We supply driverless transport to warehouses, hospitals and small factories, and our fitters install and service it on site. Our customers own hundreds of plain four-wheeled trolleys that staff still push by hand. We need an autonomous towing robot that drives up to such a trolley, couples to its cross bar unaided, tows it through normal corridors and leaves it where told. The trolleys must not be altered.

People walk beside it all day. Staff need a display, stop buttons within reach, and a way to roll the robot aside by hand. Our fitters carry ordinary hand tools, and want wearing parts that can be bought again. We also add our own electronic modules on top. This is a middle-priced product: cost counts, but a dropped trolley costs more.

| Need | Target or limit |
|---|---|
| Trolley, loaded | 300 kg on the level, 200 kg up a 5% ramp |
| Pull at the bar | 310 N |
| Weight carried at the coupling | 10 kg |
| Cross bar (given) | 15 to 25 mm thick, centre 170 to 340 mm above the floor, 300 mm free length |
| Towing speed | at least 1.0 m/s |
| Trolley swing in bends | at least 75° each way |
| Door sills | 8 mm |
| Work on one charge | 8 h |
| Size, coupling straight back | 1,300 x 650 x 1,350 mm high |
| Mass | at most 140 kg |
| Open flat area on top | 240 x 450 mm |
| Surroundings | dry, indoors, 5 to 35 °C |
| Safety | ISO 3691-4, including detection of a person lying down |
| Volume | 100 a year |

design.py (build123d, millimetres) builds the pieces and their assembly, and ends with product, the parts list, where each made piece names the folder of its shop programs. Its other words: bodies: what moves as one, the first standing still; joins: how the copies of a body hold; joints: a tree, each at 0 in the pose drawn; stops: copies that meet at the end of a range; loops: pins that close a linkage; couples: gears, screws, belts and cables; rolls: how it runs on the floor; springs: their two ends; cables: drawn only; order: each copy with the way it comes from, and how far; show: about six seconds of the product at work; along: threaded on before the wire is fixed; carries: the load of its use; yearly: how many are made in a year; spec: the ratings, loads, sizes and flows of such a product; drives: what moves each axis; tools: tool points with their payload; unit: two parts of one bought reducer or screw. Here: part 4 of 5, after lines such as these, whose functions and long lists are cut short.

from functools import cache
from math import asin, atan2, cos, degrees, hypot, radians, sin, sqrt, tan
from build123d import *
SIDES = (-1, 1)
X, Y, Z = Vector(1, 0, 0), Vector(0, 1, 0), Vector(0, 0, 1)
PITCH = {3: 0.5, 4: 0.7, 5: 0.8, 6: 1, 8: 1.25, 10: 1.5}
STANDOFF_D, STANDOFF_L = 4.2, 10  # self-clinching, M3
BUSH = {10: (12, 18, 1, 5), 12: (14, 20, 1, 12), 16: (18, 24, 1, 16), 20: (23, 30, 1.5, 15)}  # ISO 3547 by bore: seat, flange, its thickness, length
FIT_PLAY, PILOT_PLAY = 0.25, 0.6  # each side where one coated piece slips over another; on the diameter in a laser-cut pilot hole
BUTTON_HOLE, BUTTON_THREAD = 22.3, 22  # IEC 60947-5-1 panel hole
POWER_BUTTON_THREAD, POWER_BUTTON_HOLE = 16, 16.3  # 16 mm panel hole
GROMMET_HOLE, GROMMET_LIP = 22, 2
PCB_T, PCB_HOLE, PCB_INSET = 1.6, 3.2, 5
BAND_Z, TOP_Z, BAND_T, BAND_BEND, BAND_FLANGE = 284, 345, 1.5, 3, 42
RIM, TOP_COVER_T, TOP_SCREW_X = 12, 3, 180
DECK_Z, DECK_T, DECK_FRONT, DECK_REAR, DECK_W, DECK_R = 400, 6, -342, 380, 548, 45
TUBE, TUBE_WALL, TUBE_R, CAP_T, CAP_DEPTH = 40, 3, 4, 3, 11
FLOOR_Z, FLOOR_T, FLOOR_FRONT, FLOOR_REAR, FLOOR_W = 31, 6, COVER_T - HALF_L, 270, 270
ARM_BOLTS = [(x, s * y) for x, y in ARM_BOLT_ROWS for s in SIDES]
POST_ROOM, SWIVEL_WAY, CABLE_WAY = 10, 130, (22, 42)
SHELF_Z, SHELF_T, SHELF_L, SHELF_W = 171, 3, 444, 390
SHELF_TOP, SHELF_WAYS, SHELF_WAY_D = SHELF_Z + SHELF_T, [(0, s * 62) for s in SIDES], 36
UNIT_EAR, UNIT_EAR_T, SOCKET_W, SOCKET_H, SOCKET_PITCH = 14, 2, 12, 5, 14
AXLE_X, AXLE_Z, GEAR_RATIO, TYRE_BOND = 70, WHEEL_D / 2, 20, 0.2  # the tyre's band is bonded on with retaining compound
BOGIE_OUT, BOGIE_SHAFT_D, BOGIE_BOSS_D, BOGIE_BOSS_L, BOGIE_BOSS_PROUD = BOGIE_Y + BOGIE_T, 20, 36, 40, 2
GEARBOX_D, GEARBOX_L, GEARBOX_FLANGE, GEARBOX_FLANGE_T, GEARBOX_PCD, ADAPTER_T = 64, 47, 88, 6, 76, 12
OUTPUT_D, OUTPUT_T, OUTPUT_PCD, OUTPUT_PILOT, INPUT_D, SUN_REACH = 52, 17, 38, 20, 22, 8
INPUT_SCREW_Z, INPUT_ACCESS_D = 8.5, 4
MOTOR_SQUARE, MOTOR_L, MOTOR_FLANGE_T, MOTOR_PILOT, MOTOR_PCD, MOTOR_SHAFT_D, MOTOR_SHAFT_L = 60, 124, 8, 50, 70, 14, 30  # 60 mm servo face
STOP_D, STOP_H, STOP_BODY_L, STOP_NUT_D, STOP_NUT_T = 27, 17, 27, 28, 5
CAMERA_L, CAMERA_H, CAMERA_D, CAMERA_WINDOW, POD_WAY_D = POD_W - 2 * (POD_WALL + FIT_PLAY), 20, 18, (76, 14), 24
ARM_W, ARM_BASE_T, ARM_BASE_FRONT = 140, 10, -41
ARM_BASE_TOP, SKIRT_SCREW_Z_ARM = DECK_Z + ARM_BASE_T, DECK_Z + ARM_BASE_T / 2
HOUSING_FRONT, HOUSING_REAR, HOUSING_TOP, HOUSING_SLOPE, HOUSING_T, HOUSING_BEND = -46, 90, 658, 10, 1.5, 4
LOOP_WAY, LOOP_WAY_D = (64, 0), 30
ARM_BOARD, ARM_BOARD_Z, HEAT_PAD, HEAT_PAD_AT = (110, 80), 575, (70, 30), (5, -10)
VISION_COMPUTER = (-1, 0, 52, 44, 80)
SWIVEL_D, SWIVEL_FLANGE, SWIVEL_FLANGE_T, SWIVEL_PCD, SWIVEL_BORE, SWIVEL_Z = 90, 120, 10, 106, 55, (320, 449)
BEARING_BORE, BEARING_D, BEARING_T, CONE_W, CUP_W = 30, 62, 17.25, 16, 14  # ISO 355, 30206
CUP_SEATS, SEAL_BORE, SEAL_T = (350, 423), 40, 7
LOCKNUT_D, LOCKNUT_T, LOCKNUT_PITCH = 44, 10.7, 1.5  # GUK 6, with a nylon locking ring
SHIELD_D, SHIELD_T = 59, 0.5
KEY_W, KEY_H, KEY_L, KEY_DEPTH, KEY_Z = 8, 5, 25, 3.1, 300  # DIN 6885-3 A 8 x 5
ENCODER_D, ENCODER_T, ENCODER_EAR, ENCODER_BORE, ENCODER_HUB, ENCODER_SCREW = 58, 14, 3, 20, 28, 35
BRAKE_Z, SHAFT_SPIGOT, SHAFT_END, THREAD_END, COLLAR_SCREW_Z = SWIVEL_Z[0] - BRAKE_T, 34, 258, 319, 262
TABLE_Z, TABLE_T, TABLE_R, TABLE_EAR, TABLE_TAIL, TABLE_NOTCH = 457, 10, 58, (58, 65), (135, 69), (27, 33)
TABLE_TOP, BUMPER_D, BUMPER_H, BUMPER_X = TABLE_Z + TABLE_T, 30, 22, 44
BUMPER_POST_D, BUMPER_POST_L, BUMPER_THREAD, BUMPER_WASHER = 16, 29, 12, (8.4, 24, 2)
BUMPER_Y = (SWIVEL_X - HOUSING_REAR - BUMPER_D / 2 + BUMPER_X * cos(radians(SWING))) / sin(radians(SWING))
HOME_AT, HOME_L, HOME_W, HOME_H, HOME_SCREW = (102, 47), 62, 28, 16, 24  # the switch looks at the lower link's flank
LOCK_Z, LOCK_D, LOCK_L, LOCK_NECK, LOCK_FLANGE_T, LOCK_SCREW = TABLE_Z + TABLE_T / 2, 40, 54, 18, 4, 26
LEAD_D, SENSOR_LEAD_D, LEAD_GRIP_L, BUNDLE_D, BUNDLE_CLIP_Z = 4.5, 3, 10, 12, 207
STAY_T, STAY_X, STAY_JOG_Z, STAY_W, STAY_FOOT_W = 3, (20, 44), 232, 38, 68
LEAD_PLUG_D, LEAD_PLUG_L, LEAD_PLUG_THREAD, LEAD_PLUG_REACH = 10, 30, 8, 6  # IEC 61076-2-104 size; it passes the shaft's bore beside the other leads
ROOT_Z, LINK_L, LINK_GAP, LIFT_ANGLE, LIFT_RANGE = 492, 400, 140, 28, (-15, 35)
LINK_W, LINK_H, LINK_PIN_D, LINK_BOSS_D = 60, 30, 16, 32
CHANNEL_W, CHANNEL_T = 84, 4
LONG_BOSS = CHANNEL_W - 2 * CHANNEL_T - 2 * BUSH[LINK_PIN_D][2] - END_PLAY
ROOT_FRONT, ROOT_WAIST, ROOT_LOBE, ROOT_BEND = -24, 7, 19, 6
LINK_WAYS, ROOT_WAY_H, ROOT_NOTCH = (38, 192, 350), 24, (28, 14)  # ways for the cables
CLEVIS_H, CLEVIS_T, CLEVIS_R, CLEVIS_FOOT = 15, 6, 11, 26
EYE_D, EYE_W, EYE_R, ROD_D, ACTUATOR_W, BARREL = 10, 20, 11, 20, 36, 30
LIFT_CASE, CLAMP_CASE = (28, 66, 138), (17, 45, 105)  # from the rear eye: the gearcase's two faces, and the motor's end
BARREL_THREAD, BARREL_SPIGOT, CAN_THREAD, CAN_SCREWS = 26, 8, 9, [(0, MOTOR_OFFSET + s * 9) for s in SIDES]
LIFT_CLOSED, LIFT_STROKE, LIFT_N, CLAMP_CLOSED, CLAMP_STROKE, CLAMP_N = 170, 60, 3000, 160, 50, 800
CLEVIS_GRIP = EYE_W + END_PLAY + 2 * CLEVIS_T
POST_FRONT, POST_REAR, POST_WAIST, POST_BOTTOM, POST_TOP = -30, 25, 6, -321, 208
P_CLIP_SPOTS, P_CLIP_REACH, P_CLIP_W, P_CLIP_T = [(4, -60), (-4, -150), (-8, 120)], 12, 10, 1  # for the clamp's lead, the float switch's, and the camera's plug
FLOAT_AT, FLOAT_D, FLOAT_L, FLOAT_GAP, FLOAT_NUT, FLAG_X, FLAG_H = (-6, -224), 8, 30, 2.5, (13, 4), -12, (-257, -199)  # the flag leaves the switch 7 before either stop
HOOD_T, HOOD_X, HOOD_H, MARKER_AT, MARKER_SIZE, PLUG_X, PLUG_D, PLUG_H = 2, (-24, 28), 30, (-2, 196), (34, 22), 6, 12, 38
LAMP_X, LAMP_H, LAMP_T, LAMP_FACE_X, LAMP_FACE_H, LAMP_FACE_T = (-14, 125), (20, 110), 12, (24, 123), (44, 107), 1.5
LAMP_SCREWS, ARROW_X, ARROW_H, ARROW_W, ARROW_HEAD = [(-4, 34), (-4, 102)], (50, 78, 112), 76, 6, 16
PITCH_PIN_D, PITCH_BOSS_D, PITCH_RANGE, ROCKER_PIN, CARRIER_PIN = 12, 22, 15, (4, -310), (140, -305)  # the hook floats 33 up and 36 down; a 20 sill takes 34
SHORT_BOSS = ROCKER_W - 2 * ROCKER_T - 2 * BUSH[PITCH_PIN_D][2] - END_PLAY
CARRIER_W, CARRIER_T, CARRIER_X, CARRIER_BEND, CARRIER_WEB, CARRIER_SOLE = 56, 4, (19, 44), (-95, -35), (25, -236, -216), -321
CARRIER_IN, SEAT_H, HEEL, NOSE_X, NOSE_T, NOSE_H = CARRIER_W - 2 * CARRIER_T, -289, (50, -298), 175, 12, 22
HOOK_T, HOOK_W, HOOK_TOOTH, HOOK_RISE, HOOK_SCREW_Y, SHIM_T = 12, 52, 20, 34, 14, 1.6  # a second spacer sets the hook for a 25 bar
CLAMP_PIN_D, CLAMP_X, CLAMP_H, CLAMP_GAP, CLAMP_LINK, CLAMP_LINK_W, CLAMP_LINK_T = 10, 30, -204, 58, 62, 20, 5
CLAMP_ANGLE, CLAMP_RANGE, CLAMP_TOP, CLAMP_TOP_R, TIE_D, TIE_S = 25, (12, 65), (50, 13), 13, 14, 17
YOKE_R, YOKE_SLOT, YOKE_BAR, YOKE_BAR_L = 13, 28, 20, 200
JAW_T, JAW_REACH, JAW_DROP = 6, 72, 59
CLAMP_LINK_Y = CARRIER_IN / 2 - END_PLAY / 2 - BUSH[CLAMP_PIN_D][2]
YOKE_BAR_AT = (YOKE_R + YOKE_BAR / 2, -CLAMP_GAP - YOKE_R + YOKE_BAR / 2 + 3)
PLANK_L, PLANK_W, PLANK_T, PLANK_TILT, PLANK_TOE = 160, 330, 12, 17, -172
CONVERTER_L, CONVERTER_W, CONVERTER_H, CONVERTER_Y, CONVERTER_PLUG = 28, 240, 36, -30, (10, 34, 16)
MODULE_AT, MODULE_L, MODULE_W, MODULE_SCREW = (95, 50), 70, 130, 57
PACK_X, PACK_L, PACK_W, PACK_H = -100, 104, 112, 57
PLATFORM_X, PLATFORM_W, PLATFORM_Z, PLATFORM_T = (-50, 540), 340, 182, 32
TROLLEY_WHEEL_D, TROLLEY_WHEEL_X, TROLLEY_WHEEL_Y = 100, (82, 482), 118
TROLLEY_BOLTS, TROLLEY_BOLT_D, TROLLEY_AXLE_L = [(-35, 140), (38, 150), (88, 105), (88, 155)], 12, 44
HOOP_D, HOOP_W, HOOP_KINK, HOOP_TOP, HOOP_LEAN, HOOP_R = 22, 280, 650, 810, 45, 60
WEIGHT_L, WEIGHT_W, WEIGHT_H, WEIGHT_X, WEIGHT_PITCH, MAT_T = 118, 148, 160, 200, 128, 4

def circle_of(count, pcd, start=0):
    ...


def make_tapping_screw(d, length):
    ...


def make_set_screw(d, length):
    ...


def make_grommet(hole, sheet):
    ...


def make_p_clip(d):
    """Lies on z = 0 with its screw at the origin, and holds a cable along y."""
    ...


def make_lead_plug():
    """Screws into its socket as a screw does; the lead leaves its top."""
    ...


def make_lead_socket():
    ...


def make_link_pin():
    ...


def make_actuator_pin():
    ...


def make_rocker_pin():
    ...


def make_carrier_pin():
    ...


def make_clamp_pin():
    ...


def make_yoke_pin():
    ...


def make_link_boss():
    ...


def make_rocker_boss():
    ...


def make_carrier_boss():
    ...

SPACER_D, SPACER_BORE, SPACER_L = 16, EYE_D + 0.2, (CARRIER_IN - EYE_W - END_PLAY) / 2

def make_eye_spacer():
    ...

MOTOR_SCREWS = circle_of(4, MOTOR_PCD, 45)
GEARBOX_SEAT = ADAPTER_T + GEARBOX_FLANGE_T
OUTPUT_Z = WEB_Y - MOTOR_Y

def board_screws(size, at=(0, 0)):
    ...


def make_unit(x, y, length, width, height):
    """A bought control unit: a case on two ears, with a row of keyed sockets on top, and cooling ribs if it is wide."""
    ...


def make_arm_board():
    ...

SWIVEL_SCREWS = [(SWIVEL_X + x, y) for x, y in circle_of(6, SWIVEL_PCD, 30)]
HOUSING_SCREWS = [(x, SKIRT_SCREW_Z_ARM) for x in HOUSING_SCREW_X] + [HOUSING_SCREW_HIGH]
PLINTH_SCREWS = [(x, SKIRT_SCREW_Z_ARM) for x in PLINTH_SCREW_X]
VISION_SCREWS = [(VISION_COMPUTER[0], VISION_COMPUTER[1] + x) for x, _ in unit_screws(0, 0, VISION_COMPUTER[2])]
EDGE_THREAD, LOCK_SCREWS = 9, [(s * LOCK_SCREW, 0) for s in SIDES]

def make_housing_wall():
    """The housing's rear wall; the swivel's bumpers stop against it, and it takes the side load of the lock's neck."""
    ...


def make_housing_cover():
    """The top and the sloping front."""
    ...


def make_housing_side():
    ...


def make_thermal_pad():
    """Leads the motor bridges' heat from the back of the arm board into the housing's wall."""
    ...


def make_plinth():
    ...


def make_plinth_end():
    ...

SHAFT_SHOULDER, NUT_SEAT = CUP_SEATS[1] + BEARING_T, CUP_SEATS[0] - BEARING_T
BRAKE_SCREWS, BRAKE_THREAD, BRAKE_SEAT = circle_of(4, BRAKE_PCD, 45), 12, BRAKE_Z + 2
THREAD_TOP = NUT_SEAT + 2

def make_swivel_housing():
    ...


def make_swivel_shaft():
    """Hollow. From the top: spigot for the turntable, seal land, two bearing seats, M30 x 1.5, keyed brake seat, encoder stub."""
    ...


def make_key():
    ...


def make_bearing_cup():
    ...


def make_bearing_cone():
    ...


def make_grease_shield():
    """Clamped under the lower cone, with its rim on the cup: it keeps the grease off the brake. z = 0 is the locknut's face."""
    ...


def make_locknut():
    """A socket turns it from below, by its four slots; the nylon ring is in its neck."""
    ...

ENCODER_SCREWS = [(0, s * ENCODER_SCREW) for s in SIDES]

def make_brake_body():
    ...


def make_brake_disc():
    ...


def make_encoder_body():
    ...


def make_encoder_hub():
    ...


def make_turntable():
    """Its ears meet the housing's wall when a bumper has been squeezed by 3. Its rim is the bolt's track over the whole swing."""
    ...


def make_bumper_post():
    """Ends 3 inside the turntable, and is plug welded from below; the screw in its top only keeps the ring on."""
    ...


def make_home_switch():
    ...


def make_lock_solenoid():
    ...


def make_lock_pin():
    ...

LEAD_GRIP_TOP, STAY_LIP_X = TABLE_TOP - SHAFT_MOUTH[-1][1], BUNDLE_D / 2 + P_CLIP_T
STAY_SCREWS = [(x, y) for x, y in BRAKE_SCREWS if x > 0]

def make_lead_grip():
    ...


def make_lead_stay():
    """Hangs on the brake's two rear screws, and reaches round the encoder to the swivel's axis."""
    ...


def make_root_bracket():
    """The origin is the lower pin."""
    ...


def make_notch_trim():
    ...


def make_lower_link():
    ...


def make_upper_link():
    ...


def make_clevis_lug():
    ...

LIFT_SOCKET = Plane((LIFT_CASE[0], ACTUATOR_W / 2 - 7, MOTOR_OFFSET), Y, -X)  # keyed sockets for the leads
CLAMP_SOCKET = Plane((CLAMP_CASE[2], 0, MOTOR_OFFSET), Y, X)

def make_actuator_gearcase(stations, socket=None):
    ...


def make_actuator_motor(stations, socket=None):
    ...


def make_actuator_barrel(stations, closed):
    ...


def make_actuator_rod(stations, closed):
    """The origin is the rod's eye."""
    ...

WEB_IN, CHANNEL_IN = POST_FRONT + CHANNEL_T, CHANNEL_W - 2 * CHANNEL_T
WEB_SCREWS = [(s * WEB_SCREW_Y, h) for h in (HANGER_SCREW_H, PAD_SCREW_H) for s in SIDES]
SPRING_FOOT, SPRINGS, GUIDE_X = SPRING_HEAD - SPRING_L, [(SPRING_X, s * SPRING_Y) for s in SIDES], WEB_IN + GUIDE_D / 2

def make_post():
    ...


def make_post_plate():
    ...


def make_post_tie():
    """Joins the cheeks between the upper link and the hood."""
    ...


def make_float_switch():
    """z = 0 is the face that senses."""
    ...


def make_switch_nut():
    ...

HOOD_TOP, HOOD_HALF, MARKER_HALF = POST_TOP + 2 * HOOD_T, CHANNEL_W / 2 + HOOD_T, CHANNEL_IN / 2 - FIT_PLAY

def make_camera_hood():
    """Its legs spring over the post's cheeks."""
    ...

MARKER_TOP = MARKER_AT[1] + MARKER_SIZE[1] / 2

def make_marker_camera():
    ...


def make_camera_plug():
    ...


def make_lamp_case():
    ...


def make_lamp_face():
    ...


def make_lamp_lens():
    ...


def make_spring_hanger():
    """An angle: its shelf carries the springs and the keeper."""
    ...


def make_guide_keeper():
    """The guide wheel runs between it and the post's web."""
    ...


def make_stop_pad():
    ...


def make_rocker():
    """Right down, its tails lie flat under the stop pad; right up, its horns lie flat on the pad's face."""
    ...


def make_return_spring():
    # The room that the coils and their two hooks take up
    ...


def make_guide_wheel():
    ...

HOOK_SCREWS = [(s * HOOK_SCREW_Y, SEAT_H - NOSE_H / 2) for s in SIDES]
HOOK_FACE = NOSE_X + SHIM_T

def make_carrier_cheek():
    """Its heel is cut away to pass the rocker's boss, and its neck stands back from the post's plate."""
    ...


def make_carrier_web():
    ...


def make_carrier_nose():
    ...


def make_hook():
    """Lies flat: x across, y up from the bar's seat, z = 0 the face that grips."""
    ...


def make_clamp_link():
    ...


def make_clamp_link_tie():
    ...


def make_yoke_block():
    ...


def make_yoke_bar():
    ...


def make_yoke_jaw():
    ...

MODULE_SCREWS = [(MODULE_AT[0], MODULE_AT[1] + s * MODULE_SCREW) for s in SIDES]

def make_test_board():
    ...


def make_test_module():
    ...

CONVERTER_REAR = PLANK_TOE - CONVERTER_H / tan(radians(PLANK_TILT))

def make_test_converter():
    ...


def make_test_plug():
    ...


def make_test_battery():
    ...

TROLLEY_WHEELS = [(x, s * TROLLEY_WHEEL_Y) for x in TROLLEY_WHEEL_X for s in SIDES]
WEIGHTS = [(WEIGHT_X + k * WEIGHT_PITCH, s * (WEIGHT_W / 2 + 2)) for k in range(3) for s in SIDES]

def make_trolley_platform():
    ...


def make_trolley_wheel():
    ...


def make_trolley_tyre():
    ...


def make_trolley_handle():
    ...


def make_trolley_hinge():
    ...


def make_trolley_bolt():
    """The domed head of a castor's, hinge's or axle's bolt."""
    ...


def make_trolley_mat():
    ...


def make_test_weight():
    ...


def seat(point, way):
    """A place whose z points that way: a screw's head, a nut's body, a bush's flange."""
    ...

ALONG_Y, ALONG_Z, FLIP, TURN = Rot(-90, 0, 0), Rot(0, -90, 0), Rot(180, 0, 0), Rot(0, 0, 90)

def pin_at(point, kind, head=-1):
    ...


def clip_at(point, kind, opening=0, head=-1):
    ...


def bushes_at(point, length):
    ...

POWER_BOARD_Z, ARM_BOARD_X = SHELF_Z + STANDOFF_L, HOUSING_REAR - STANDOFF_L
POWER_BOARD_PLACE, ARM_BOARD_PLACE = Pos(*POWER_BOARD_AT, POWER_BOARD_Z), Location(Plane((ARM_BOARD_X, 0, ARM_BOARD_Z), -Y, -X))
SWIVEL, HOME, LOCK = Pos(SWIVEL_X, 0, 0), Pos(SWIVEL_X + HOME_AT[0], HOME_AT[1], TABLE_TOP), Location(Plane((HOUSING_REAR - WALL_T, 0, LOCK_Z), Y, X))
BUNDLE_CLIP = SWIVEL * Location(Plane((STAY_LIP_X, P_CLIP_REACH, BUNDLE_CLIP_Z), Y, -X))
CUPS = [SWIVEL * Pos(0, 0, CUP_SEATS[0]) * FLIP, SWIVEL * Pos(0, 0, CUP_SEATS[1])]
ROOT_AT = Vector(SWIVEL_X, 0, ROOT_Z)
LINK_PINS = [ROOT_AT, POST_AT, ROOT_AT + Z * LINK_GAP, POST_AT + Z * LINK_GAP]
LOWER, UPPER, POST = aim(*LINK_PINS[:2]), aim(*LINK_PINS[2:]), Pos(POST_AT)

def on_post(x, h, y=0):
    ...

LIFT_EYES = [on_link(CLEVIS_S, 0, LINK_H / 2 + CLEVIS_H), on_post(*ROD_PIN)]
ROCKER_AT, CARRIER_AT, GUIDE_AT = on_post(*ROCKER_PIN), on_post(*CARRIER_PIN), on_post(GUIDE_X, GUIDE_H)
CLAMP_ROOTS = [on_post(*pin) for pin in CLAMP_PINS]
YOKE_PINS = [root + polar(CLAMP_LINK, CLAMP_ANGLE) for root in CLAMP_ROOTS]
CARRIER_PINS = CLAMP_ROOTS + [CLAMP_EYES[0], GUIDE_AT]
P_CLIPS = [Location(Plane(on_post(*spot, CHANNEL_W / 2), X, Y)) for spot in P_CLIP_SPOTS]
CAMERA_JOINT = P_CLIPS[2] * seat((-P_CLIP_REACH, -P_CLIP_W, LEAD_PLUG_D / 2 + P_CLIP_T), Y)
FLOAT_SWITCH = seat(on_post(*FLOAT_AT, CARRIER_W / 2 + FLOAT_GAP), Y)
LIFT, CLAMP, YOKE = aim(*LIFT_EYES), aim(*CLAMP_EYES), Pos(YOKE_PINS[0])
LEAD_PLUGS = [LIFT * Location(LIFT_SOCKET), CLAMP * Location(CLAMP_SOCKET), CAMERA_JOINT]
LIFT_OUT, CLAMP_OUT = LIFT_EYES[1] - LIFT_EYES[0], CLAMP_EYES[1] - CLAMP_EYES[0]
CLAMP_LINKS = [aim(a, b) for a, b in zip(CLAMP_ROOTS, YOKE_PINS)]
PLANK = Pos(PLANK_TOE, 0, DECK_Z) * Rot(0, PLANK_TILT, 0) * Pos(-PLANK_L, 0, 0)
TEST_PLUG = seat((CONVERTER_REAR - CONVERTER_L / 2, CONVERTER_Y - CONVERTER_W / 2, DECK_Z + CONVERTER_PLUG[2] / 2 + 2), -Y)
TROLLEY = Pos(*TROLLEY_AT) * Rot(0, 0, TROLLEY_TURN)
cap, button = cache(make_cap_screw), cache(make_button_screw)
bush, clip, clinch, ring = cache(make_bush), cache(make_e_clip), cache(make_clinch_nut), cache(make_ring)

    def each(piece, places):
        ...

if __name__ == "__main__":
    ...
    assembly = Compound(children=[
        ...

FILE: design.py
        *each(cap(10, 30), [Pos(x, y, ARM_BASE_TOP) for x, y in ARM_BOLTS]),  # Arm bolt, thread lock
        Pos() * make_housing_wall(),  # Housing wall-1
        Pos() * make_housing_cover(),  # Housing cover-1
        *each(make_housing_side(), [Pos(0, s * (ARM_W - HOUSING_T) / 2, 0) for s in SIDES]),  # Housing side
        Pos() * make_plinth(),  # Plinth-1
        Pos() * make_plinth_end(),  # Plinth end-1
        *each(button(4, 8), [seat((x, s * ARM_W / 2, z), s * Y) for s in SIDES for x, z in HOUSING_SCREWS]),  # Housing screw
        *each(button(4, 10), [seat((x, s * ARM_W / 2, z), s * Y) for s in SIDES for x, z in PLINTH_SCREWS]),  # Plinth screw
        ARM_BOARD_PLACE * make_arm_board(),  # Arm board-1
        ARM_BOARD_PLACE * Pos(*HEAT_PAD_AT) * make_thermal_pad(),  # Thermal pad-1
        *each(ring(3, STANDOFF_D, STANDOFF_L), [seat((HOUSING_REAR, y, z), -X) for y, z in board_screws(ARM_BOARD, (0, ARM_BOARD_Z))]),  # Standoff
        *each(cap(3, 8), [seat((ARM_BOARD_X - PCB_T, y, z), -X) for y, z in board_screws(ARM_BOARD, (0, ARM_BOARD_Z))]),  # Board screw
        Pos(*VISION_COMPUTER[:2], ARM_BASE_TOP) * TURN * make_unit(*VISION_COMPUTER),  # Vision computer-1
        *each(button(4, 8), [Pos(x, y, ARM_BASE_TOP + UNIT_EAR_T) for x, y in VISION_SCREWS]),  # Unit screw
        Pos(*LOOP_WAY, ARM_BASE_TOP) * make_grommet(LOOP_WAY_D, ARM_BASE_T),  # Base grommet-1
        seat(ROOT_AT + (ROOT_FRONT, 0, ROOT_WAY_H), -X) * make_grommet(GROMMET_HOLE, CHANNEL_T),  # Root grommet-1
        Pos(ROOT_AT) * make_notch_trim(),  # Notch trim-1
        *each(make_grommet(GROMMET_HOLE, TUBE_WALL), [Pos(*CABLE_WAY, TOP_Z + TOP_COVER_T)] + [LOWER * Pos(s, 0, LINK_H / 2) for s in LINK_WAYS]),  # Grommet
        *each(make_grommet(SHELF_WAY_D, SHELF_T), [Pos(x, y, SHELF_TOP) for x, y in SHELF_WAYS]),  # Shelf grommet

        SWIVEL * make_swivel_housing(),  # Swivel housing-1
        *each(cap(6, 20), [Pos(x, y, ARM_BASE_TOP + SWIVEL_FLANGE_T) for x, y in SWIVEL_SCREWS]),  # Swivel screw, thread lock
        SWIVEL * make_swivel_shaft(),  # Swivel shaft-1
        *each(make_bearing_cup(), CUPS),  # Bearing cup
        *each(make_bearing_cone(), CUPS),  # Bearing cone
        SWIVEL * Pos(0, 0, SWIVEL_Z[1] - SEAL_T) * ring(SEAL_BORE, BEARING_D, SEAL_T),  # Shaft seal-1
        SWIVEL * Pos(0, 0, NUT_SEAT - SHIELD_T) * make_grease_shield(),  # Grease shield-1
        SWIVEL * Pos(0, 0, NUT_SEAT - SHIELD_T - LOCKNUT_T) * make_locknut(),  # Locknut-1
        SWIVEL * Pos(0, 0, KEY_Z) * make_key(),  # Key-1
        SWIVEL * Pos(0, 0, BRAKE_Z) * make_brake_body(),  # Swivel brake-1
        SWIVEL * Pos(0, 0, BRAKE_Z) * make_brake_disc(),  # Brake disc-1
        *each(cap(5, 50), [SWIVEL * Pos(x, y, BRAKE_Z - STAY_T * ((x, y) in STAY_SCREWS)) * FLIP for x, y in BRAKE_SCREWS]),  # Brake screw, thread lock
        SWIVEL * Pos(0, 0, BRAKE_Z) * make_encoder_body(),  # Swivel encoder-1
        SWIVEL * make_encoder_hub(),  # Encoder hub-1
        SWIVEL * seat((ENCODER_BORE / 2 + 4, 0, COLLAR_SCREW_Z), X) * make_set_screw(3, 4),  # Collar screw, thread lock-1
        *each(cap(3, 8), [SWIVEL * Pos(x, y, BRAKE_Z - ENCODER_EAR) * FLIP for x, y in ENCODER_SCREWS]),  # Encoder screw
        SWIVEL * make_lead_stay(),  # Lead stay-1
        BUNDLE_CLIP * make_p_clip(BUNDLE_D),  # Bundle clip-1
        SWIVEL * Pos(0, 0, LEAD_GRIP_TOP) * make_lead_grip(),  # Lead grip-1
        SWIVEL * Pos(0, 0, TABLE_Z) * make_turntable(),  # Turntable-1
        *each(ring(BUMPER_POST_D + 2 * FIT_PLAY, BUMPER_D, BUMPER_H), [SWIVEL * Pos(BUMPER_X, s * BUMPER_Y, TABLE_TOP) for s in SIDES]),  # Swivel bumper
        *each(make_bumper_post(), [SWIVEL * Pos(BUMPER_X, s * BUMPER_Y, TABLE_TOP + BUMPER_H - BUMPER_POST_L / 2) for s in SIDES]),  # Bumper post
        *each(ring(*BUMPER_WASHER), [SWIVEL * Pos(BUMPER_X, s * BUMPER_Y, TABLE_TOP + BUMPER_H) for s in SIDES]),  # Bumper washer
        *each(button(8, 12), [SWIVEL * Pos(BUMPER_X, s * BUMPER_Y, TABLE_TOP + BUMPER_H + BUMPER_WASHER[2]) for s in SIDES]),  # Bumper screw, thread lock
        LOCK * make_lock_solenoid(),  # Lock solenoid-1
        LOCK * make_lock_pin(),  # Lock plunger-1
        *each(cap(5, 8), [LOCK * Pos(x, y, -LOCK_FLANGE_T) * FLIP for x, y in LOCK_SCREWS]),  # Lock screw, thread lock
        HOME * make_home_switch(),  # Home switch-1
        *each(button(4, 25), [HOME * Pos(s * HOME_SCREW, 0, HOME_H) for s in SIDES]),  # Switch screw, thread lock
        Pos(ROOT_AT) * make_root_bracket(),  # Root bracket-1

        LOWER * Pos(LINK_L / 2, 0, 0) * make_lower_link(),  # Lower link-1
        UPPER * Pos(LINK_L / 2, 0, 0) * make_upper_link(),  # Upper link-1
        *each(make_link_boss(), [Pos(pin) * ALONG_Y for pin in LINK_PINS]),  # Link boss
        *each(bush(LINK_PIN_D), [place for pin in LINK_PINS for place in bushes_at(pin, LONG_BOSS)]),  # Link bush
        *each(make_link_pin(), [pin_at(pin, "link") for pin in LINK_PINS]),  # Link pin
        *each(clip(LINK_PIN_D), [clip_at(pin, "link", 90) for pin in LINK_PINS]),  # Link clip
        *each(make_clevis_lug(), [Pos(eye + Y * s * (CLEVIS_GRIP - CLEVIS_T) / 2) * Rot(0, -tilt, 0) for eye, tilt in zip(LIFT_EYES, (LIFT_ANGLE, 90)) for s in SIDES]),  # Clevis lug
        *each(make_actuator_pin(), [pin_at(eye, "actuator", s) for eye, s in zip(LIFT_EYES, SIDES)]),  # Actuator pin
        *each(clip(EYE_D), [clip_at(eye, "actuator", 90, s) for eye, s in zip(LIFT_EYES, SIDES)]),  # Actuator clip
        LIFT * make_actuator_gearcase(LIFT_CASE, LIFT_SOCKET),  # Lift actuator gearcase-1
        LIFT * make_actuator_motor(LIFT_CASE),  # Lift actuator motor-1
        LIFT * make_actuator_barrel(LIFT_CASE, LIFT_CLOSED),  # Lift actuator barrel-1
        LIFT * Pos(LIFT_OUT.length, 0, 0) * make_actuator_rod(LIFT_CASE, LIFT_CLOSED),  # Lift actuator rod-1

        POST * make_post(),  # Post-1
        POST * make_post_plate(),  # Post plate-1
        POST * make_post_tie(),  # Post tie-1
        POST * make_spring_hanger(),  # Spring hanger-1
        POST * make_guide_keeper(),  # Guide keeper-1
        POST * make_stop_pad(),  # Stop pad-1
        *each(button(5, 10), [seat(on_post(POST_FRONT, h, y), -X) for y, h in WEB_SCREWS]),  # Post screw, thread lock
        POST * make_camera_hood(),  # Camera hood-1
        POST * make_marker_camera(),  # Marker camera-1
        POST * Pos(PLUG_X, 0, MARKER_TOP) * make_camera_plug(),  # Camera plug-1
        *each(button(5, 12), [seat(on_post(*MARKER_AT, s * HOOD_HALF), s * Y) for s in SIDES]),  # Hood screw, thread lock
        POST * make_lamp_case(),  # Signal lamp-1
        POST * make_lamp_face(),  # Lamp face-1
        POST * make_lamp_lens(),  # Lamp lens-1
        *each(button(4, 16), [seat(on_post(x, h, CHANNEL_W / 2 + LAMP_T), Y) for x, h in LAMP_SCREWS]),  # Lamp screw
        *each(make_p_clip(LEAD_D), P_CLIPS[:2]),  # Cable clip
        P_CLIPS[2] * make_p_clip(LEAD_PLUG_D),  # Plug clip-1
        CAMERA_JOINT * make_lead_socket(),  # Camera socket-1
        *each(button(4, 6), [place * Pos(0, 0, 2 * P_CLIP_T) for place in P_CLIPS + [BUNDLE_CLIP]]),  # Clip screw, thread lock
        FLOAT_SWITCH * make_float_switch(),  # Float switch-1
        *each(make_switch_nut(), [seat(on_post(*FLOAT_AT, y), s * Y) for s, y in zip(SIDES, (CHANNEL_IN / 2, CHANNEL_W / 2))]),  # Switch nut

        POST * make_rocker(),  # Rocker-1
        Pos(ROCKER_AT) * ALONG_Y * make_rocker_boss(),  # Rocker boss-1
        Pos(CARRIER_AT) * ALONG_Y * make_carrier_boss(),  # Carrier boss-1
        *each(bush(PITCH_PIN_D), bushes_at(ROCKER_AT, LONG_BOSS) + bushes_at(CARRIER_AT, SHORT_BOSS)),  # Pitch bush

        pin_at(ROCKER_AT, "rocker") * make_rocker_pin(),  # Rocker pin-1
        pin_at(CARRIER_AT, "carrier") * make_carrier_pin(),  # Carrier pin-1
        *each(clip(PITCH_PIN_D), [clip_at(ROCKER_AT, "rocker", -90), clip_at(CARRIER_AT, "carrier", -90)]),  # Pitch clip
        *each(make_return_spring(), [POST * Pos(x, y, SPRING_FOOT) * TURN for x, y in SPRINGS]),  # Return spring
        *each(make_carrier_cheek(), [POST * Pos(0, s * (CARRIER_W - CARRIER_T) / 2, 0) for s in SIDES]),  # Carrier cheek
        POST * make_carrier_web(),  # Carrier web-1
        Pos(GUIDE_AT) * ALONG_Y * make_guide_wheel(),  # Guide wheel-1
        POST * make_carrier_nose(),  # Carrier nose-1
        Location(Plane(on_post(HOOK_FACE, SEAT_H), Y, X)) * make_hook(),  # Hook-1
        *each(ring(8.4, 16, SHIM_T), [seat(on_post(NOSE_X, h, y), X) for y, h in HOOK_SCREWS]),  # Hook spacer
        *each(cap(8, 25), [seat(on_post(HOOK_FACE + HOOK_T, h, y), X) for y, h in HOOK_SCREWS]),  # Hook screw, thread lock
        *each(make_clamp_link(), [link * Pos(CLAMP_LINK / 2, s * (CLAMP_LINK_Y - CLAMP_LINK_T / 2), 0) for link in CLAMP_LINKS for s in SIDES]),  # Clamp link
        *each(make_clamp_link_tie(), [link * Pos(TIE_S, 0, 0) for link in CLAMP_LINKS]),  # Clamp link tie
        *each(bush(CLAMP_PIN_D), [place for pins in zip(CLAMP_ROOTS, YOKE_PINS) for pin in pins for place in bushes_at(pin, 2 * CLAMP_LINK_Y)]),  # Clamp bush
        *each(make_clamp_pin(), [pin_at(pin, "clamp") for pin in CARRIER_PINS]),  # Clamp pin
        *each(make_yoke_pin(), [pin_at(pin, "yoke") for pin in YOKE_PINS]),  # Yoke pin
        *each(clip(CLAMP_PIN_D), [clip_at(pin, "clamp") for pin in CARRIER_PINS] + [clip_at(pin, "yoke") for pin in YOKE_PINS]),  # Clamp clip
        *each(make_eye_spacer(), [Pos(pin + Y * s * (CARRIER_IN - SPACER_L) / 2) * ALONG_Y for pin in CARRIER_PINS[2:] for s in SIDES]),  # Eye spacer
        YOKE * make_yoke_block(),  # Yoke block-1
        YOKE * Pos(YOKE_BAR_AT[0], 0, YOKE_BAR_AT[1]) * TURN * make_yoke_bar(),  # Yoke bar-1
        *each(make_yoke_jaw(), [YOKE * Pos(0, s * (YOKE_BAR_L + JAW_T) / 2, 0) for s in SIDES]),  # Yoke jaw
        CLAMP * make_actuator_gearcase(CLAMP_CASE),  # Clamp actuator gearcase-1
        CLAMP * make_actuator_motor(CLAMP_CASE, CLAMP_SOCKET),  # Clamp actuator motor-1
        CLAMP * make_actuator_barrel(CLAMP_CASE, CLAMP_CLOSED),  # Clamp actuator barrel-1
        CLAMP * Pos(CLAMP_OUT.length, 0, 0) * make_actuator_rod(CLAMP_CASE, CLAMP_CLOSED),  # Clamp actuator rod-1
        *each(cap(3, 45), [LIFT * seat((LIFT_CASE[0], y, z), -X) for y, z in CAN_SCREWS]),  # Lift actuator screw
        *each(cap(3, 35), [CLAMP * seat((CLAMP_CASE[0], y, z), -X) for y, z in CAN_SCREWS]),  # Actuator screw
        *each(make_lead_plug(), LEAD_PLUGS),  # Lead plug

        PLANK * make_test_board(),  # Test board-1
        PLANK * Pos(*MODULE_AT, PLANK_T) * make_test_module(),  # Test module-1
        *each(make_tapping_screw(2.9, 9.5), [PLANK * Pos(x, y, PLANK_T + 3) for x, y in MODULE_SCREWS]),  # Module screw
        Pos(PACK_X, 0, DECK_Z) * make_test_battery(),  # Test battery-1
        Pos(CONVERTER_REAR, CONVERTER_Y, DECK_Z) * make_test_converter(),  # Test converter-1
        TEST_PLUG * make_test_plug(),  # Test plug-1

        TROLLEY * make_trolley_platform(),  # Trolley platform-1
        *each(make_trolley_wheel(), [TROLLEY * Pos(x, y, TROLLEY_WHEEL_D / 2) * ALONG_Y for x, y in TROLLEY_WHEELS]),  # Trolley wheel
        *each(make_trolley_tyre(), [TROLLEY * Pos(x, y, TROLLEY_WHEEL_D / 2) * ALONG_Y for x, y in TROLLEY_WHEELS]),  # Trolley tyre
        TROLLEY * make_trolley_handle(),  # Trolley handle-1
        *each(make_trolley_hinge(), [TROLLEY * Pos(0, s * HOOP_W / 2, PLATFORM_Z) for s in SIDES]),  # Trolley hinge
        *each(make_trolley_bolt(), [TROLLEY * Pos(x, s * y, PLATFORM_Z) for x, y in TROLLEY_BOLTS for s in SIDES]),  # Trolley bolt
        *each(make_trolley_bolt(), [TROLLEY * seat((x, y + s * TROLLEY_AXLE_L / 2, TROLLEY_WHEEL_D / 2), s * Y) for x, y in TROLLEY_WHEELS for s in SIDES]),  # Trolley bolt
        TROLLEY * Pos(0, 0, PLATFORM_Z) * make_trolley_mat(),  # Trolley mat-1
        *each(make_test_weight(), [TROLLEY * Pos(x, y, PLATFORM_Z + MAT_T) for x, y in WEIGHTS]),  # Test weight
    ])


# ================================================================ the product
STEEL, SHEET, ALLOY = "mild steel S235", "steel DC01", "aluminium 5052-H32"
BLACK, WHITE, FRAME_GREY = "#1c1d1f paint", "#eeeeec paint", "dark grey paint"


def made(material, finish, *names, **more):
    return {name: {"folder": name.lower().replace(" ", "_"), "material": material, "finish": finish, **more} for name in names}


def standard(name, *pieces, **more):
    return {piece: {"bought": name, **more} for piece in pieces}


def bought(name, finish, material, grams, **more):
    return {"bought": name, "finish": finish, "material": material, "grams": grams, **more}


def thread(d, start, end, male=False, pitch=None):
    return {"male": male, "d": d, "pitch": pitch or PITCH[d], "from": list(start), "to": list(end)}


def dry_bush(bore, grams):
    seat_d, flange, _, length = BUSH[bore]
    return bought(f"flanged dry bush {bore} x {seat_d} x {length}, flange {flange}, PTFE-lined bronze", "bronze", "phosphor bronze", grams)


def grommet(hole, sheet):
    return bought(f"rubber grommet for a {hole} hole in {sheet} mm", "black rubber", "rubber", round(hole / 12))


def plug_thread(plane, male=False):
    return thread(LEAD_PLUG_THREAD, plane.origin, plane.offset(-LEAD_PLUG_REACH - 2 * (not male)).origin, male, 1)


def actuator(axis, stations, stroke, newtons, in_case=(), in_motor=()):
    name = f"linear actuator 24 V 3 A {newtons} N, stroke {stroke}, self-locking lead screw, Hall encoder, end switches, socket and hand winder"
    face = stations[1]
    return {
        f"{axis} actuator gearcase": bought(name, "black plastic", "zinc", 260, threads=[thread(BARREL_THREAD, (face, 0, 0), (face - BARREL_SPIGOT - 2, 0, 0), pitch=1), *in_case]),
        f"{axis} actuator motor": bought(name, "#3a3c3f paint", "steel", 280, threads=[*[thread(3, (face, y, z), (face + CAN_THREAD, y, z)) for y, z in CAN_SCREWS], *in_motor]),
        f"{axis} actuator barrel": bought(name, "aluminium", "aluminium", 150, threads=[thread(BARREL_THREAD, (face, 0, 0), (face - BARREL_SPIGOT, 0, 0), True, 1)]),
        f"{axis} actuator rod": bought(name, "chrome", "stainless steel", 190),
    }


def some(name, *numbers):
    return [f"{name}-{n}" for n in numbers]


def span(name, first, last):
    return some(name, *range(first, last + 1))


def every(name, count):
    return span(name, 1, count)


def share(name, count, k):
    """The k-th lot (from 1) of count copies."""
    return span(name, count * (k - 1) + 1, count * k)


def joined(how, pieces, others):
    """Each piece to its own one of the others, or all to the same one."""
    return [[a, b, how] for a, b in zip(pieces, [others] * len(pieces) if isinstance(others, str) else others)]


def twice(copies):
    return [copy for copy in copies for _ in SIDES]


def put(copies, way=None, travel=40, **more):
    step = {"put": [copies] if isinstance(copies, str) else copies, **more}
    return step if way is None else {**step, "from": list(way), "travel": travel}


def both_sides(left, right, travel=40):
    return [put(left, -Y, travel), put(right, Y, travel)]


def group(name, *steps):
    return {"group": name, "steps": list(steps)}


def hinge(name, on, moves, at, axis=-Y, **more):
    return {"name": name, "type": "hinge", "on": on, "moves": moves, "at": list(at), "axis": list(axis), **more}


def slide(name, on, moves, at, axis, **more):
    return {**hinge(name, on, moves, at, axis, **more), "type": "slide"}


def loop(a, b, at):
    return {"between": [a, b], "at": list(at), "axis": list(-Y)}


MOTOR = "servo motor 24 V 400 W 3000 rpm 1.27 N m, with encoder and 1.5 N m spring-applied brake"
GEARBOX = f"planetary gearbox {GEAR_RATIO}:1, size 64, with wheel flange"
CASTOR = "low swivel castor 75 x 46, polyurethane, 200 kg"
BEARING = "tapered roller bearing 30206, 30 x 62 x 17.25"
BRAKE = "power-off brake 24 V 18 W 24 N m"
ENCODER = "absolute encoder 14 bit 5 V, hollow shaft 20"
SOLENOID = "locking solenoid 24 V 18 W 40 N, stroke 10, spring-applied, with hardened taper bolt for 2000 N across and position switch"
LAMP = "LED signal lamp 24 V 2 W, green"
CART = "platform trolley 590 x 340, 300 kg"
SIDE_NAMES, CASTOR_NAMES = ("left", "right"), ("front left", "front right", "rear left", "rear right")
LIFT_TRAVEL = [angle - LIFT_ANGLE for angle in LIFT_RANGE]
CLAMP_TRAVEL = [angle - CLAMP_ANGLE for angle in CLAMP_RANGE]
ENTRY_LIFT, TOWING_LIFT, GRIPPING, APPROACH = -18.7, -12.9, 4, 52  # the settings stored for this trolley
STAND_OFF, BEND_SWING = 150, 35
HOOK_LOAD_KG, DRAWBAR_N = 10, 310  # tows 300 kg on the level
LEVEL = {"rocker pitch": 0}

PIECES = {
    **made(STEEL, FRAME_GREY, "Upright", "Upright foot", "Cross beam", "Top rail", "Cover tab", "Cross tube", "Mast pad", "Shelf bar", "Castor riser", "Castor pad", "Cover bracket", "Sill",
           "Scanner plate", "Deck post", "Arm post", "Floor plate", "Battery box", "Battery retainer", "Hatch strip", "Shaft lug", "Bogie plate", "Bogie boss", "Spring pad",
           "Retainer block", "Charge bracket", "Lead stay"),
    **made(STEEL, BLACK, "Arm base", "Plinth", "Plinth end", "Turntable", "Lower link", "Upper link", "Link boss", "Clevis lug", "Post", "Post plate", "Post tie",
           "Stop pad", "Rocker", "Rocker boss", "Carrier boss", "Carrier web", "Carrier nose",
           "Yoke block", "Yoke bar", "Yoke jaw", "Handle"),
    **made(SHEET, BLACK, "Housing cover", "Housing side", "Camera hood"),
    **made(SHEET, WHITE, "Side band", "End band", "Band flange", "Band soffit"),
    **made(ALLOY, WHITE, "Side panel", "Battery hatch", "Mast foot", "Mast side", "Mast front", "Mast back", "Console back"),
    **made(ALLOY, BLACK, "Top cover", "Deck"),
    **made(ALLOY, "aluminium", "Shelf"),
    **made("ABS", "#eeeeec plastic", "Front cover", "End cover"),
    **made("PA12", WHITE, "Console shell", "Camera pod"),
    **made("aluminium 6061-T6", "aluminium", "Wheel hub", "Spring seat"),
    **made("acetal (POM)", "black plastic", "Eye spacer"),
    **made("structural steel S355", BLACK, "Housing wall", "Root bracket", "Bumper post", "Spring hanger", "Guide keeper", "Carrier cheek", "Clamp link tie"),
    **made("structural steel S690QL", BLACK, "Clamp link"),
    **made("structural steel S355", "blackened steel", "Swivel housing"),
    **made("structural steel S355", "steel", "Swivel shaft", threads=[thread(BEARING_BORE, (0, 0, THREAD_END), (0, 0, THREAD_TOP), True, LOCKNUT_PITCH)]),
    **made("alloy steel 42CrMo4", "blackened steel", "Cross shaft", "Hook"),
    **made("stainless steel 420", "stainless steel", "Link pin", "Actuator pin", "Rocker pin", "Carrier pin", "Clamp pin", "Yoke pin"),
    **made("spring steel", "zinc steel", "Return spring", "Bogie spring"),
    **made("FR4", "green", "Power board", "Arm board"),
    **made("plywood", "plywood", "Test board"),

    **standard("ISO7380 M3x8", "Camera screw"),
    **standard("ISO7380 M4x6", "Clip screw, thread lock"),
    **standard("ISO7380 M4x8", "Unit screw", "Breaker screw", "Socket screw", "Skirt screw", "Ledge screw", "Hatch screw"),
    **standard("ISO7380 M4x8", "Band screw", finish="zinc steel"),
    **standard("ISO7380 M4x8", "Housing screw", finish="blackened steel"),
    **standard("ISO7380 M4x10", "Fitting screw", "Console screw"),
    **standard("ISO7380 M4x10", "Plinth screw", finish="blackened steel"),
    **standard("ISO7380 M4x16", "Lamp screw"),
    **standard("ISO7380 M4x25", "Switch screw, thread lock"),
    **standard("ISO7380 M5x8", "Top cover screw"),
    **standard("ISO7380 M5x10", "Shelf screw"),
    **standard("ISO7380 M5x10", "Post screw, thread lock", finish="zinc steel"),
    **standard("ISO7380 M5x12", "Hood screw, thread lock", finish="zinc steel"),
    **standard("ISO7380 M6x35", "Handle screw", finish="blackened steel"),
    **standard("ISO7380 M8x12", "Bumper screw, thread lock", finish="blackened steel"),
    **standard("ISO7380 M8x20", "Seat screw, thread lock"),
    **standard("ISO7380 M10x16", "Floor screw, thread lock", "Shaft end screw, thread lock"),
    **standard("ISO4762 M3x8", "Board screw", "Encoder screw"),
    **standard("ISO4762 M3x35", "Actuator screw", finish="blackened steel"),
    **standard("ISO4762 M3x45", "Lift actuator screw", finish="blackened steel"),
    **standard("ISO4762 M4x35", "Scanner screw", finish="blackened steel"),
    **standard("ISO4762 M5x8", "Lock screw, thread lock"),
    **standard("ISO4762 M5x16", "Motor screw, thread lock", "Gearbox screw, thread lock", "Retainer screw, thread lock"),
    **standard("ISO4762 M5x50", "Brake screw, thread lock"),
    **standard("ISO4762 M6x16", "Hub screw, thread lock"),
    **standard("ISO4762 M6x20", "Swivel screw, thread lock"),
    **standard("ISO4762 M8x12", "Castor screw, thread lock"),
    **standard("ISO4762 M8x20", "Mast screw, thread lock"),
    **standard("ISO4762 M8x25", "Hook screw, thread lock", finish="blackened steel"),
    **standard("ISO4762 M10x30", "Arm bolt, thread lock"),
    **standard("ISO10642 M6x20", "Deck screw", finish="blackened steel"),
    **standard("ISO4026 M3x4", "Input screw, thread lock", "Collar screw, thread lock"),
    **standard("ISO4026 M6x10", "Shaft set screw, thread lock"),
    **standard("TAPPING 2.9x9.5", "Screen screw", "Module screw"),
    **standard("ISO7089 M8", "Hook spacer"),
    **standard("CLINCH M4", "Shelf nut", "Band nut", "Mast nut"),
    **standard("CLINCH M6", "Handle nut"),
    **standard("STANDOFF M3x10", "Standoff"),
    **standard("INSERT M4x6", "Console insert"),
    **standard("DIN6799 8", "Actuator clip", "Clamp clip"),
    **standard("DIN6799 9", "Pitch clip"),
    **standard("DIN6799 12", "Link clip"),

    "Shaft washer": bought("washer DIN 9021 10.5 x 30 x 2.5", "zinc steel", "steel", 12),
    "Bumper washer": bought("washer DIN 9021 8.4 x 24 x 2", "blackened steel", "steel", 6),
    "Key": bought("parallel key DIN 6885-3 A 8 x 5 x 25", "steel", "steel", 7),
    "Locknut": bought("self-locking shaft nut GUK 6, M30 x 1.5, with nylon insert", "zinc steel", "steel", 55, threads=[thread(BEARING_BORE, (0, 0, 0), (0, 0, LOCKNUT_T), pitch=LOCKNUT_PITCH)]),
    "Bearing cup": bought(BEARING, "steel", "steel", 80),
    "Bearing cone": bought(BEARING, "steel", "steel", 140),
    "Grease shield": bought("Nilos ring 30206 AV", "zinc steel", "steel", 6),
    "Shaft seal": bought("radial lip seal 40 x 62 x 7 NBR", "black rubber", "rubber NBR", 20),
    "Bogie bush": dry_bush(BOGIE_SHAFT_D, 17), "Link bush": dry_bush(LINK_PIN_D, 9), "Pitch bush": dry_bush(PITCH_PIN_D, 5), "Clamp bush": dry_bush(CLAMP_PIN_D, 2),
    "Bogie buffer": bought("rubber buffer 20 x 15 with M6 stud", "black rubber", "rubber", 10, threads=[thread(6, (0, 0, 0), (0, 0, -FLOOR_T), True)]),
    "Swivel bumper": bought("polyurethane buffer ring 30 x 22 for a 16 post, 95 Shore A", "#a9abad plastic", "polyurethane", 14),
    "Guide wheel": bought("guide wheel 40 x 20 for a 10 pin, cellular polyurethane on a plain hub, 20 N/mm", "#2a2a2c plastic", "polyurethane", 18),
    "Cable clip": bought("P-clip for a 4.5 cable", "black plastic", "PA6", 1),
    "Plug clip": bought("P-clip for a 10 cable", "black plastic", "PA6", 2), "Bundle clip": bought("P-clip for a 12 bundle", "black plastic", "PA6", 2),
    "Lead grip": bought("slit rubber strain relief insert 15 x 10, for three leads of 4.5 and one of 3", "black rubber", "rubber", 2),
    "Notch trim": bought("rubber edge trim for 4 mm, 50 long", "black rubber", "rubber", 2),
    "Lead plug": bought("keyed plug 10 mm 24 V 4 A, M8 x 1, moulded on a torsion lead", "black plastic", "PA6", 6, threads=[plug_thread(Plane.XY, True)]),
    "Camera socket": bought("keyed in-line socket 10 mm 24 V 4 A, M8 x 1, moulded on the camera plug's lead", "black plastic", "PA6", 6, threads=[plug_thread(Plane.XY)]),
    "Retainer pad": bought("self-adhesive EPDM sponge strip 120 x 25 x 4, 60 kPa", "black rubber", "foam", 2),
    "Root grommet": grommet(GROMMET_HOLE, CHANNEL_T), "Base grommet": grommet(LOOP_WAY_D, ARM_BASE_T),
    "Grommet": grommet(GROMMET_HOLE, TUBE_WALL), "Shelf grommet": grommet(SHELF_WAY_D, SHELF_T),
    "Battery foam": bought("self-adhesive soft foam strip 200 x 40 x 4, 5 kPa, faced with slippery PE film", "black rubber", "foam", 2),
    "Grip": bought("rubber grip 22 x 88", "black rubber", "rubber", 20),
    "Handle saddle": bought("saddle washer 6.6 x 18 for a 22 tube", "black paint", "aluminium", 2),
    "Tube cap": bought("ribbed plug for 40 x 40 x 3 tube", "black plastic", "TPE", 12),
    "Thermal pad": bought("soft self-adhesive thermal pad 70 x 30 x 7, 6 W/mK", "#7f9fc4 plastic", "silicone", 45),
    "Handle plug": bought("bar end plug 14", "#b9bcc0 plastic", "TPE", 5),
    "Tyre": bought("tyre 150 x 40 x 120, polyurethane on a steel band", "#2a2a2c plastic", "polyurethane", 620),
    "Castor plate": bought(CASTOR, "zinc steel", "steel", 300), "Castor fork": bought(CASTOR, "zinc steel", "steel", 300), "Castor wheel": bought(CASTOR, "black plastic", "polyurethane", 250),
    "Drive motor": bought(MOTOR, "black paint", "aluminium", 1600), "Motor shaft": bought(MOTOR, "steel", "steel", 170),
    "Gearbox case": bought(GEARBOX, "aluminium", "steel", 900, threads=[thread(5, (x, y, 0), (x, y, ADAPTER_T - 1)) for x, y in MOTOR_SCREWS]
                           + [thread(5, (x, y, GEARBOX_SEAT), (x, y, ADAPTER_T)) for x, y in circle_of(4, GEARBOX_PCD)]),
    "Gearbox input": bought(GEARBOX, "steel", "steel", 100, threads=[thread(3, (0, -INPUT_D / 2, INPUT_SCREW_Z), (0, -MOTOR_SHAFT_D / 2, INPUT_SCREW_Z))]),
    "Gearbox output": bought(GEARBOX, "steel", "steel", 300, threads=[thread(6, (x, y, OUTPUT_Z), (x, y, OUTPUT_Z - 12)) for x, y in circle_of(6, OUTPUT_PCD)]),
    "Swivel brake": bought(BRAKE, "zinc steel", "steel", 1350, threads=[thread(3, (x, y, 0), (x, y, 8)) for x, y in ENCODER_SCREWS]), "Brake disc": bought(BRAKE, "steel", "steel", 250),
    "Swivel encoder": bought(ENCODER, "black plastic", "aluminium", 50),
    "Encoder hub": bought(ENCODER, "stainless steel", "stainless steel", 28, threads=[thread(3, (ENCODER_HUB / 2, 0, COLLAR_SCREW_Z), (ENCODER_BORE / 2, 0, COLLAR_SCREW_Z))]),
    "Lock solenoid": bought(SOLENOID, "black paint", "steel", 450), "Lock plunger": bought(SOLENOID, "steel", "steel", 55),
    "Home switch": bought("inductive proximity switch 24 V, block, range 8", "black plastic", "PA6", 45),
    "Float switch": bought("inductive proximity switch 24 V, M8 x 1, range 4", "stainless steel", "stainless steel", 12, threads=[thread(FLOAT_D, (0, 0, 0), (0, 0, FLOAT_L), True, 1)]),
    "Switch nut": bought("thin nut M8 x 1", "stainless steel", "stainless steel", 3, threads=[thread(FLOAT_D, (0, 0, 0), (0, 0, FLOAT_NUT[1]), pitch=1)]),
    **actuator("Lift", LIFT_CASE, LIFT_STROKE, LIFT_N, in_case=[plug_thread(LIFT_SOCKET)]),
    **actuator("Clamp", CLAMP_CASE, CLAMP_STROKE, CLAMP_N, in_motor=[plug_thread(CLAMP_SOCKET)]),
    "Battery": bought("lithium battery 24 V 65 Ah with protection circuit, thermistor, on-off input and handle", "#26282b plastic", "steel", 11000),
    "Breaker": bought("DC circuit breaker and lockable main switch 24 V 63 A", "#d8d8d2 plastic", "PA6", 300),
    "Charge relay": bought("relay 24 V 30 A with a second contact, 2 W coil", "black plastic", "PA6", 70),
    "Fuse block": bought("fuse block 24 V with negative bar, fuses of 3 A, 10 A and 20 A", "black plastic", "PA6", 160),
    "Contactor": bought("safety contactor 24 V 80 A, two channels, 3 W coil", "black plastic", "PA6", 330),
    "Drive controller": bought("two-axis servo drive 24 V 2 x 40 A peak, CAN, logic supply, precharge, safe stop 1 and safe brake control", "black paint", "aluminium", 750),
    "Safety controller": bought("safety controller 24 V 4 W", "#e6c619 plastic", "PC", 320),
    "Navigation computer": bought("fanless computer 24 V 25 W with CAN and Ethernet", "#4a4d52 paint", "aluminium", 1150),
    "Vision computer": bought("fanless vision computer 24 V 8 W", "#4a4d52 paint", "aluminium", 260),
    "Router": bought("wireless router 12 V 4 W", "#30343a plastic", "ABS", 160),
    "Speaker": bought("powered speaker 5 V 3 W", "black plastic", "ABS", 90),
    "Inertial sensor": bought("six-axis inertial sensor 5 V", "#d9731a paint", "aluminium", 35),
    "Safety scanner": bought("laser scanner 270 degrees 24 V 4 W", "black plastic", "PC", 220),
    "Depth camera": bought("depth camera USB 5 V 2 W", "#26282b plastic", "aluminium", 70,
                           threads=[thread(3, (s * CAMERA_L / 2, 0, -CAMERA_D / 2), (s * (CAMERA_L / 2 - 7), 0, -CAMERA_D / 2)) for s in SIDES]),
    "Marker camera": bought("marker camera with light, one input and one output 24 V 3 W", "black plastic", "aluminium", 140,
                            threads=[thread(5, (MARKER_AT[0], s * MARKER_HALF, MARKER_AT[1]), (MARKER_AT[0], s * (MARKER_HALF - 9), MARKER_AT[1])) for s in SIDES]
                            + [thread(PLUG_D, (PLUG_X, 0, MARKER_TOP), (PLUG_X, 0, MARKER_TOP - 8), pitch=1)]),
    "Camera plug": bought("angled M12 plug, X-coded", "black plastic", "PA6", 25, threads=[thread(PLUG_D, (0, 0, 0), (0, 0, -7), True, 1)]),
    "Signal lamp": bought(LAMP, "#cfcfcc plastic", "ABS", 90), "Lamp face": bought(LAMP, "black plastic", "PC", 8), "Lamp lens": bought(LAMP, "#22d97f plastic", "PC", 3),
    "Touchscreen": bought("touchscreen 8 inch 12 V 6 W", "#101418 plastic", "glass", 420),
    "Light strip": bought("LED strip 24 V 5 W in a self-adhesive diffuser", "#fff6d8 plastic", "silicone", 40),
    "Charge socket": bought("charging socket 24 V 20 A, three poles", "black plastic", "PA6", 30),
    "Emergency stop button": bought("emergency stop button 22 mm 24 V, two NC contacts", "#d41a1a plastic", "PA6", 35,
                                    threads=[thread(BUTTON_THREAD, (0, 0, 0), (0, 0, -11), True, 1)]),
    "Button nut": bought("panel nut M22 x 1", "black plastic", "PA6", 2, threads=[thread(BUTTON_THREAD, (0, 0, 0), (0, 0, STOP_NUT_T), pitch=1)]),
    "Power button": bought("latching push button 16 mm 24 V", "stainless steel", "stainless steel", 14, threads=[thread(POWER_BUTTON_THREAD, (0, 0, 0), (0, 0, -11), True, 1)]),
    "Reset button": bought("push button 16 mm 24 V", "stainless steel", "stainless steel", 14, threads=[thread(POWER_BUTTON_THREAD, (0, 0, 0), (0, 0, -11), True, 1)]),
    "Brake release button": bought("guarded hold-to-run push button 16 mm 24 V, two NO contacts", "#e6c619 plastic", "PA6", 14,
                                   threads=[thread(POWER_BUTTON_THREAD, (0, 0, 0), (0, 0, -11), True, 1)]),
    "Power button nut": bought("panel nut M16 x 1", "zinc steel", "brass", 4, threads=[thread(POWER_BUTTON_THREAD, (0, 0, 0), (0, 0, STOP_NUT_T), pitch=1)]),
    "Test module": bought("relay module 24 V 2 W", "#46524f plastic", "FR4", 130),
    "Test battery": bought("lithium test pack 24 V 5 Ah with protection circuit and thermistor", "#1d4fa8 plastic", "PVC", 950),
    "Test converter": bought("DC converter 24 V 150 W", "black paint", "aluminium", 420),
    "Test plug": bought("DC plug 24 V, two poles", "#e3c21c plastic", "PA6", 8),
    "Trolley platform": bought(CART, "#3b3e42 plastic", "PP", 5200, prop=True),
    "Trolley wheel": bought(CART, "#a4a8ad plastic", "PP", 90, prop=True),
    "Trolley tyre": bought(CART, "#242426 plastic", "polyurethane", 130, prop=True),
    "Trolley handle": bought(CART, BLACK, "steel", 2100, prop=True),
    "Trolley hinge": bought(CART, "zinc steel", "steel", 150, prop=True),
    "Trolley bolt": bought(CART, "zinc steel", "steel", 4, prop=True),
    "Trolley mat": bought(CART, "#c4504a plastic", "PVC", 500, prop=True),
    "Test weight": bought("cast iron test weight 15 kg", BLACK, "cast iron", 15000, prop=True),
}

LAMP_PARTS = ["Signal lamp-1", "Lamp face-1", "Lamp lens-1"]
BODIES = {"chassis": ["Upright-1"]}
for k, side in enumerate(SIDE_NAMES, 1):
    BODIES[f"{side} bogie"] = ([f"{name}-{k}" for name in ("Bogie plate", "Bogie boss", "Spring pad", "Gearbox case", "Drive motor")] + [f"Spring seat-{k + 2}", f"Seat screw, thread lock-{k + 2}"]
                               + share("Bogie bush", 2, k) + share("Motor screw, thread lock", 4, k) + share("Gearbox screw, thread lock", 4, k))
    BODIES[f"{side} wheel"] = [f"Gearbox output-{k}", f"Wheel hub-{k}", f"Tyre-{k}"] + share("Hub screw, thread lock", 6, k)
    BODIES[f"{side} rotor"] = [f"Motor shaft-{k}", f"Gearbox input-{k}", f"Input screw, thread lock-{k}"]
for k, castor in enumerate(CASTOR_NAMES, 1):
    BODIES[f"{castor} fork"], BODIES[f"{castor} castor"] = [f"Castor fork-{k}"], [f"Castor wheel-{k}"]
BODIES |= {
    "turret": ["Swivel shaft-1", "Turntable-1", "Root bracket-1", "Grease shield-1", "Locknut-1", "Key-1", "Brake disc-1", "Encoder hub-1", "Collar screw, thread lock-1", "Root grommet-1"] + every("Bearing cone", 2)
    + ["Home switch-1", "Lead grip-1", "Notch trim-1"] + every("Swivel bumper", 2) + every("Bumper post", 2) + every("Bumper washer", 2) + every("Bumper screw, thread lock", 2)
    + every("Switch screw, thread lock", 2) + some("Link pin", 1, 3) + some("Link clip", 1, 3),
    "lock plunger": ["Lock plunger-1"],
    "lower link": ["Lower link-1", "Actuator pin-1", "Actuator clip-1"] + every("Link boss", 2) + every("Link bush", 4) + every("Clevis lug", 2) + span("Grommet", 2, 4),
    "upper link": ["Upper link-1"] + some("Link boss", 3, 4) + span("Link bush", 5, 8),
    "lift case": ["Lift actuator gearcase-1", "Lift actuator motor-1", "Lift actuator barrel-1", "Lead plug-1"] + every("Lift actuator screw", 2),
    "lift rod": ["Lift actuator rod-1"],
    "post": ["Post-1", "Post plate-1", "Spring hanger-1", "Guide keeper-1", "Stop pad-1", "Camera hood-1", "Marker camera-1", "Camera plug-1", "Actuator pin-2", "Actuator clip-2", "Rocker pin-1", "Pitch clip-1"]
    + ["Post tie-1", "Float switch-1", "Plug clip-1", "Lead plug-3", "Camera socket-1"] + every("Switch nut", 2) + every("Cable clip", 2) + every("Clip screw, thread lock", 3)
    + LAMP_PARTS + every("Lamp screw", 2) + every("Post screw, thread lock", 4) + every("Hood screw, thread lock", 2) + some("Clevis lug", 3, 4) + some("Link pin", 2, 4) + some("Link clip", 2, 4),
    "rocker": ["Rocker-1", "Rocker boss-1", "Carrier pin-1", "Pitch clip-2"] + every("Pitch bush", 2),
    "carrier": ["Carrier web-1", "Carrier nose-1", "Carrier boss-1", "Hook-1"] + every("Carrier cheek", 2) + some("Pitch bush", 3, 4) + every("Hook spacer", 2)
    + every("Hook screw, thread lock", 2) + every("Clamp pin", 4) + every("Clamp clip", 4) + every("Eye spacer", 4) + every("Return spring", 2),
    "guide wheel": ["Guide wheel-1"],
    "upper clamp link": ["Clamp link tie-1"] + every("Clamp link", 2) + every("Clamp bush", 4),
    "lower clamp link": ["Clamp link tie-2"] + some("Clamp link", 3, 4) + span("Clamp bush", 5, 8),
    "yoke": ["Yoke block-1", "Yoke bar-1"] + every("Yoke jaw", 2) + every("Yoke pin", 2) + some("Clamp clip", 5, 6),
    "clamp case": ["Clamp actuator gearcase-1", "Clamp actuator motor-1", "Clamp actuator barrel-1", "Lead plug-2"] + every("Actuator screw", 2),
    "clamp rod": ["Clamp actuator rod-1"],
    "trolley": ["Trolley platform-1", "Trolley handle-1", "Trolley mat-1"] + every("Trolley wheel", 4) + every("Trolley tyre", 4) + every("Trolley hinge", 2) + every("Trolley bolt", 16) + every("Test weight", 6),
}

# Steel is MAG welded, sheet under 2 and the aluminium mast TIG welded.
JOINS = [
    *joined("weld", every("Upright foot", 4), every("Upright", 4)),
    *joined("weld", every("Upright", 4), twice(every("Cross beam", 2))),
    *joined("weld", every("Upright", 4), twice(every("Shelf bar", 2))),
    *joined("weld", every("Upright", 4), every("Top rail", 2) * 2),
    *[join for rail in every("Top rail", 2) for join in joined("weld", every("Cross tube", 3) + ["Mast pad-1"], rail)],
    *joined("weld", every("Deck post", 4) + every("Cover tab", 4), every("Top rail", 2) * 4),
    *joined("weld", every("Arm post", 6), twice(every("Cross tube", 3))),
    *joined("weld", every("Castor riser", 4) + ["Charge bracket-1"], twice(every("Cross beam", 2)) + ["Cross beam-1"]),
    *joined("weld", every("Castor pad", 4), every("Castor riser", 4)),
    *joined("weld", every("Cover bracket", 4), twice(every("Cross beam", 2))),
    *joined("weld", every("Cover bracket", 4), every("Sill", 2) * 2),
    *joined("weld", every("Scanner plate", 2), every("Cross beam", 2)),
    *joined("weld", ["Battery box-1"] + every("Shaft lug", 2) + every("Hatch strip", 2) + every("Retainer block", 2), "Floor plate-1"),
    *joined("weld", every("Bogie boss", 2) + every("Spring pad", 2), every("Bogie plate", 2) * 2),
    *joined("weld", every("Band flange", 2) + every("Band soffit", 2), every("End band", 2) * 2),
    *joined("weld", every("Housing side", 2), "Housing cover-1"),
    *[join for side in every("Mast side", 2) for join in joined("weld", ["Mast foot-1", "Mast front-1", "Mast back-1", "Console back-1"], side)],
    *joined("weld", ["Mast front-1", "Mast back-1"], "Mast foot-1"),
    *joined("weld", ["Housing wall-1", "Plinth end-1", "Swivel shaft-1", "Root bracket-1"], ["Arm base-1", "Plinth-1", "Turntable-1", "Turntable-1"]),
    *joined("weld", every("Link boss", 4), twice(["Lower link-1", "Upper link-1"])),
    *joined("weld", every("Clevis lug", 4), twice(["Lower link-1", "Post plate-1"])),
    *joined("weld", every("Bumper post", 2), "Turntable-1"),
    *joined("weld", ["Post plate-1", "Post tie-1", "Guide keeper-1", "Rocker boss-1"], ["Post-1", "Post-1", "Spring hanger-1", "Rocker-1"]),
    *[join for cheek in every("Carrier cheek", 2) for join in joined("weld", ["Carrier web-1", "Carrier nose-1", "Carrier boss-1"], cheek)],
    *joined("weld", every("Clamp link", 4), twice(every("Clamp link tie", 2))),
    *joined("weld", ["Yoke block-1"] + every("Yoke jaw", 2), "Yoke bar-1"),

    *joined("press", every("Bogie bush", 4), twice(every("Bogie boss", 2))),
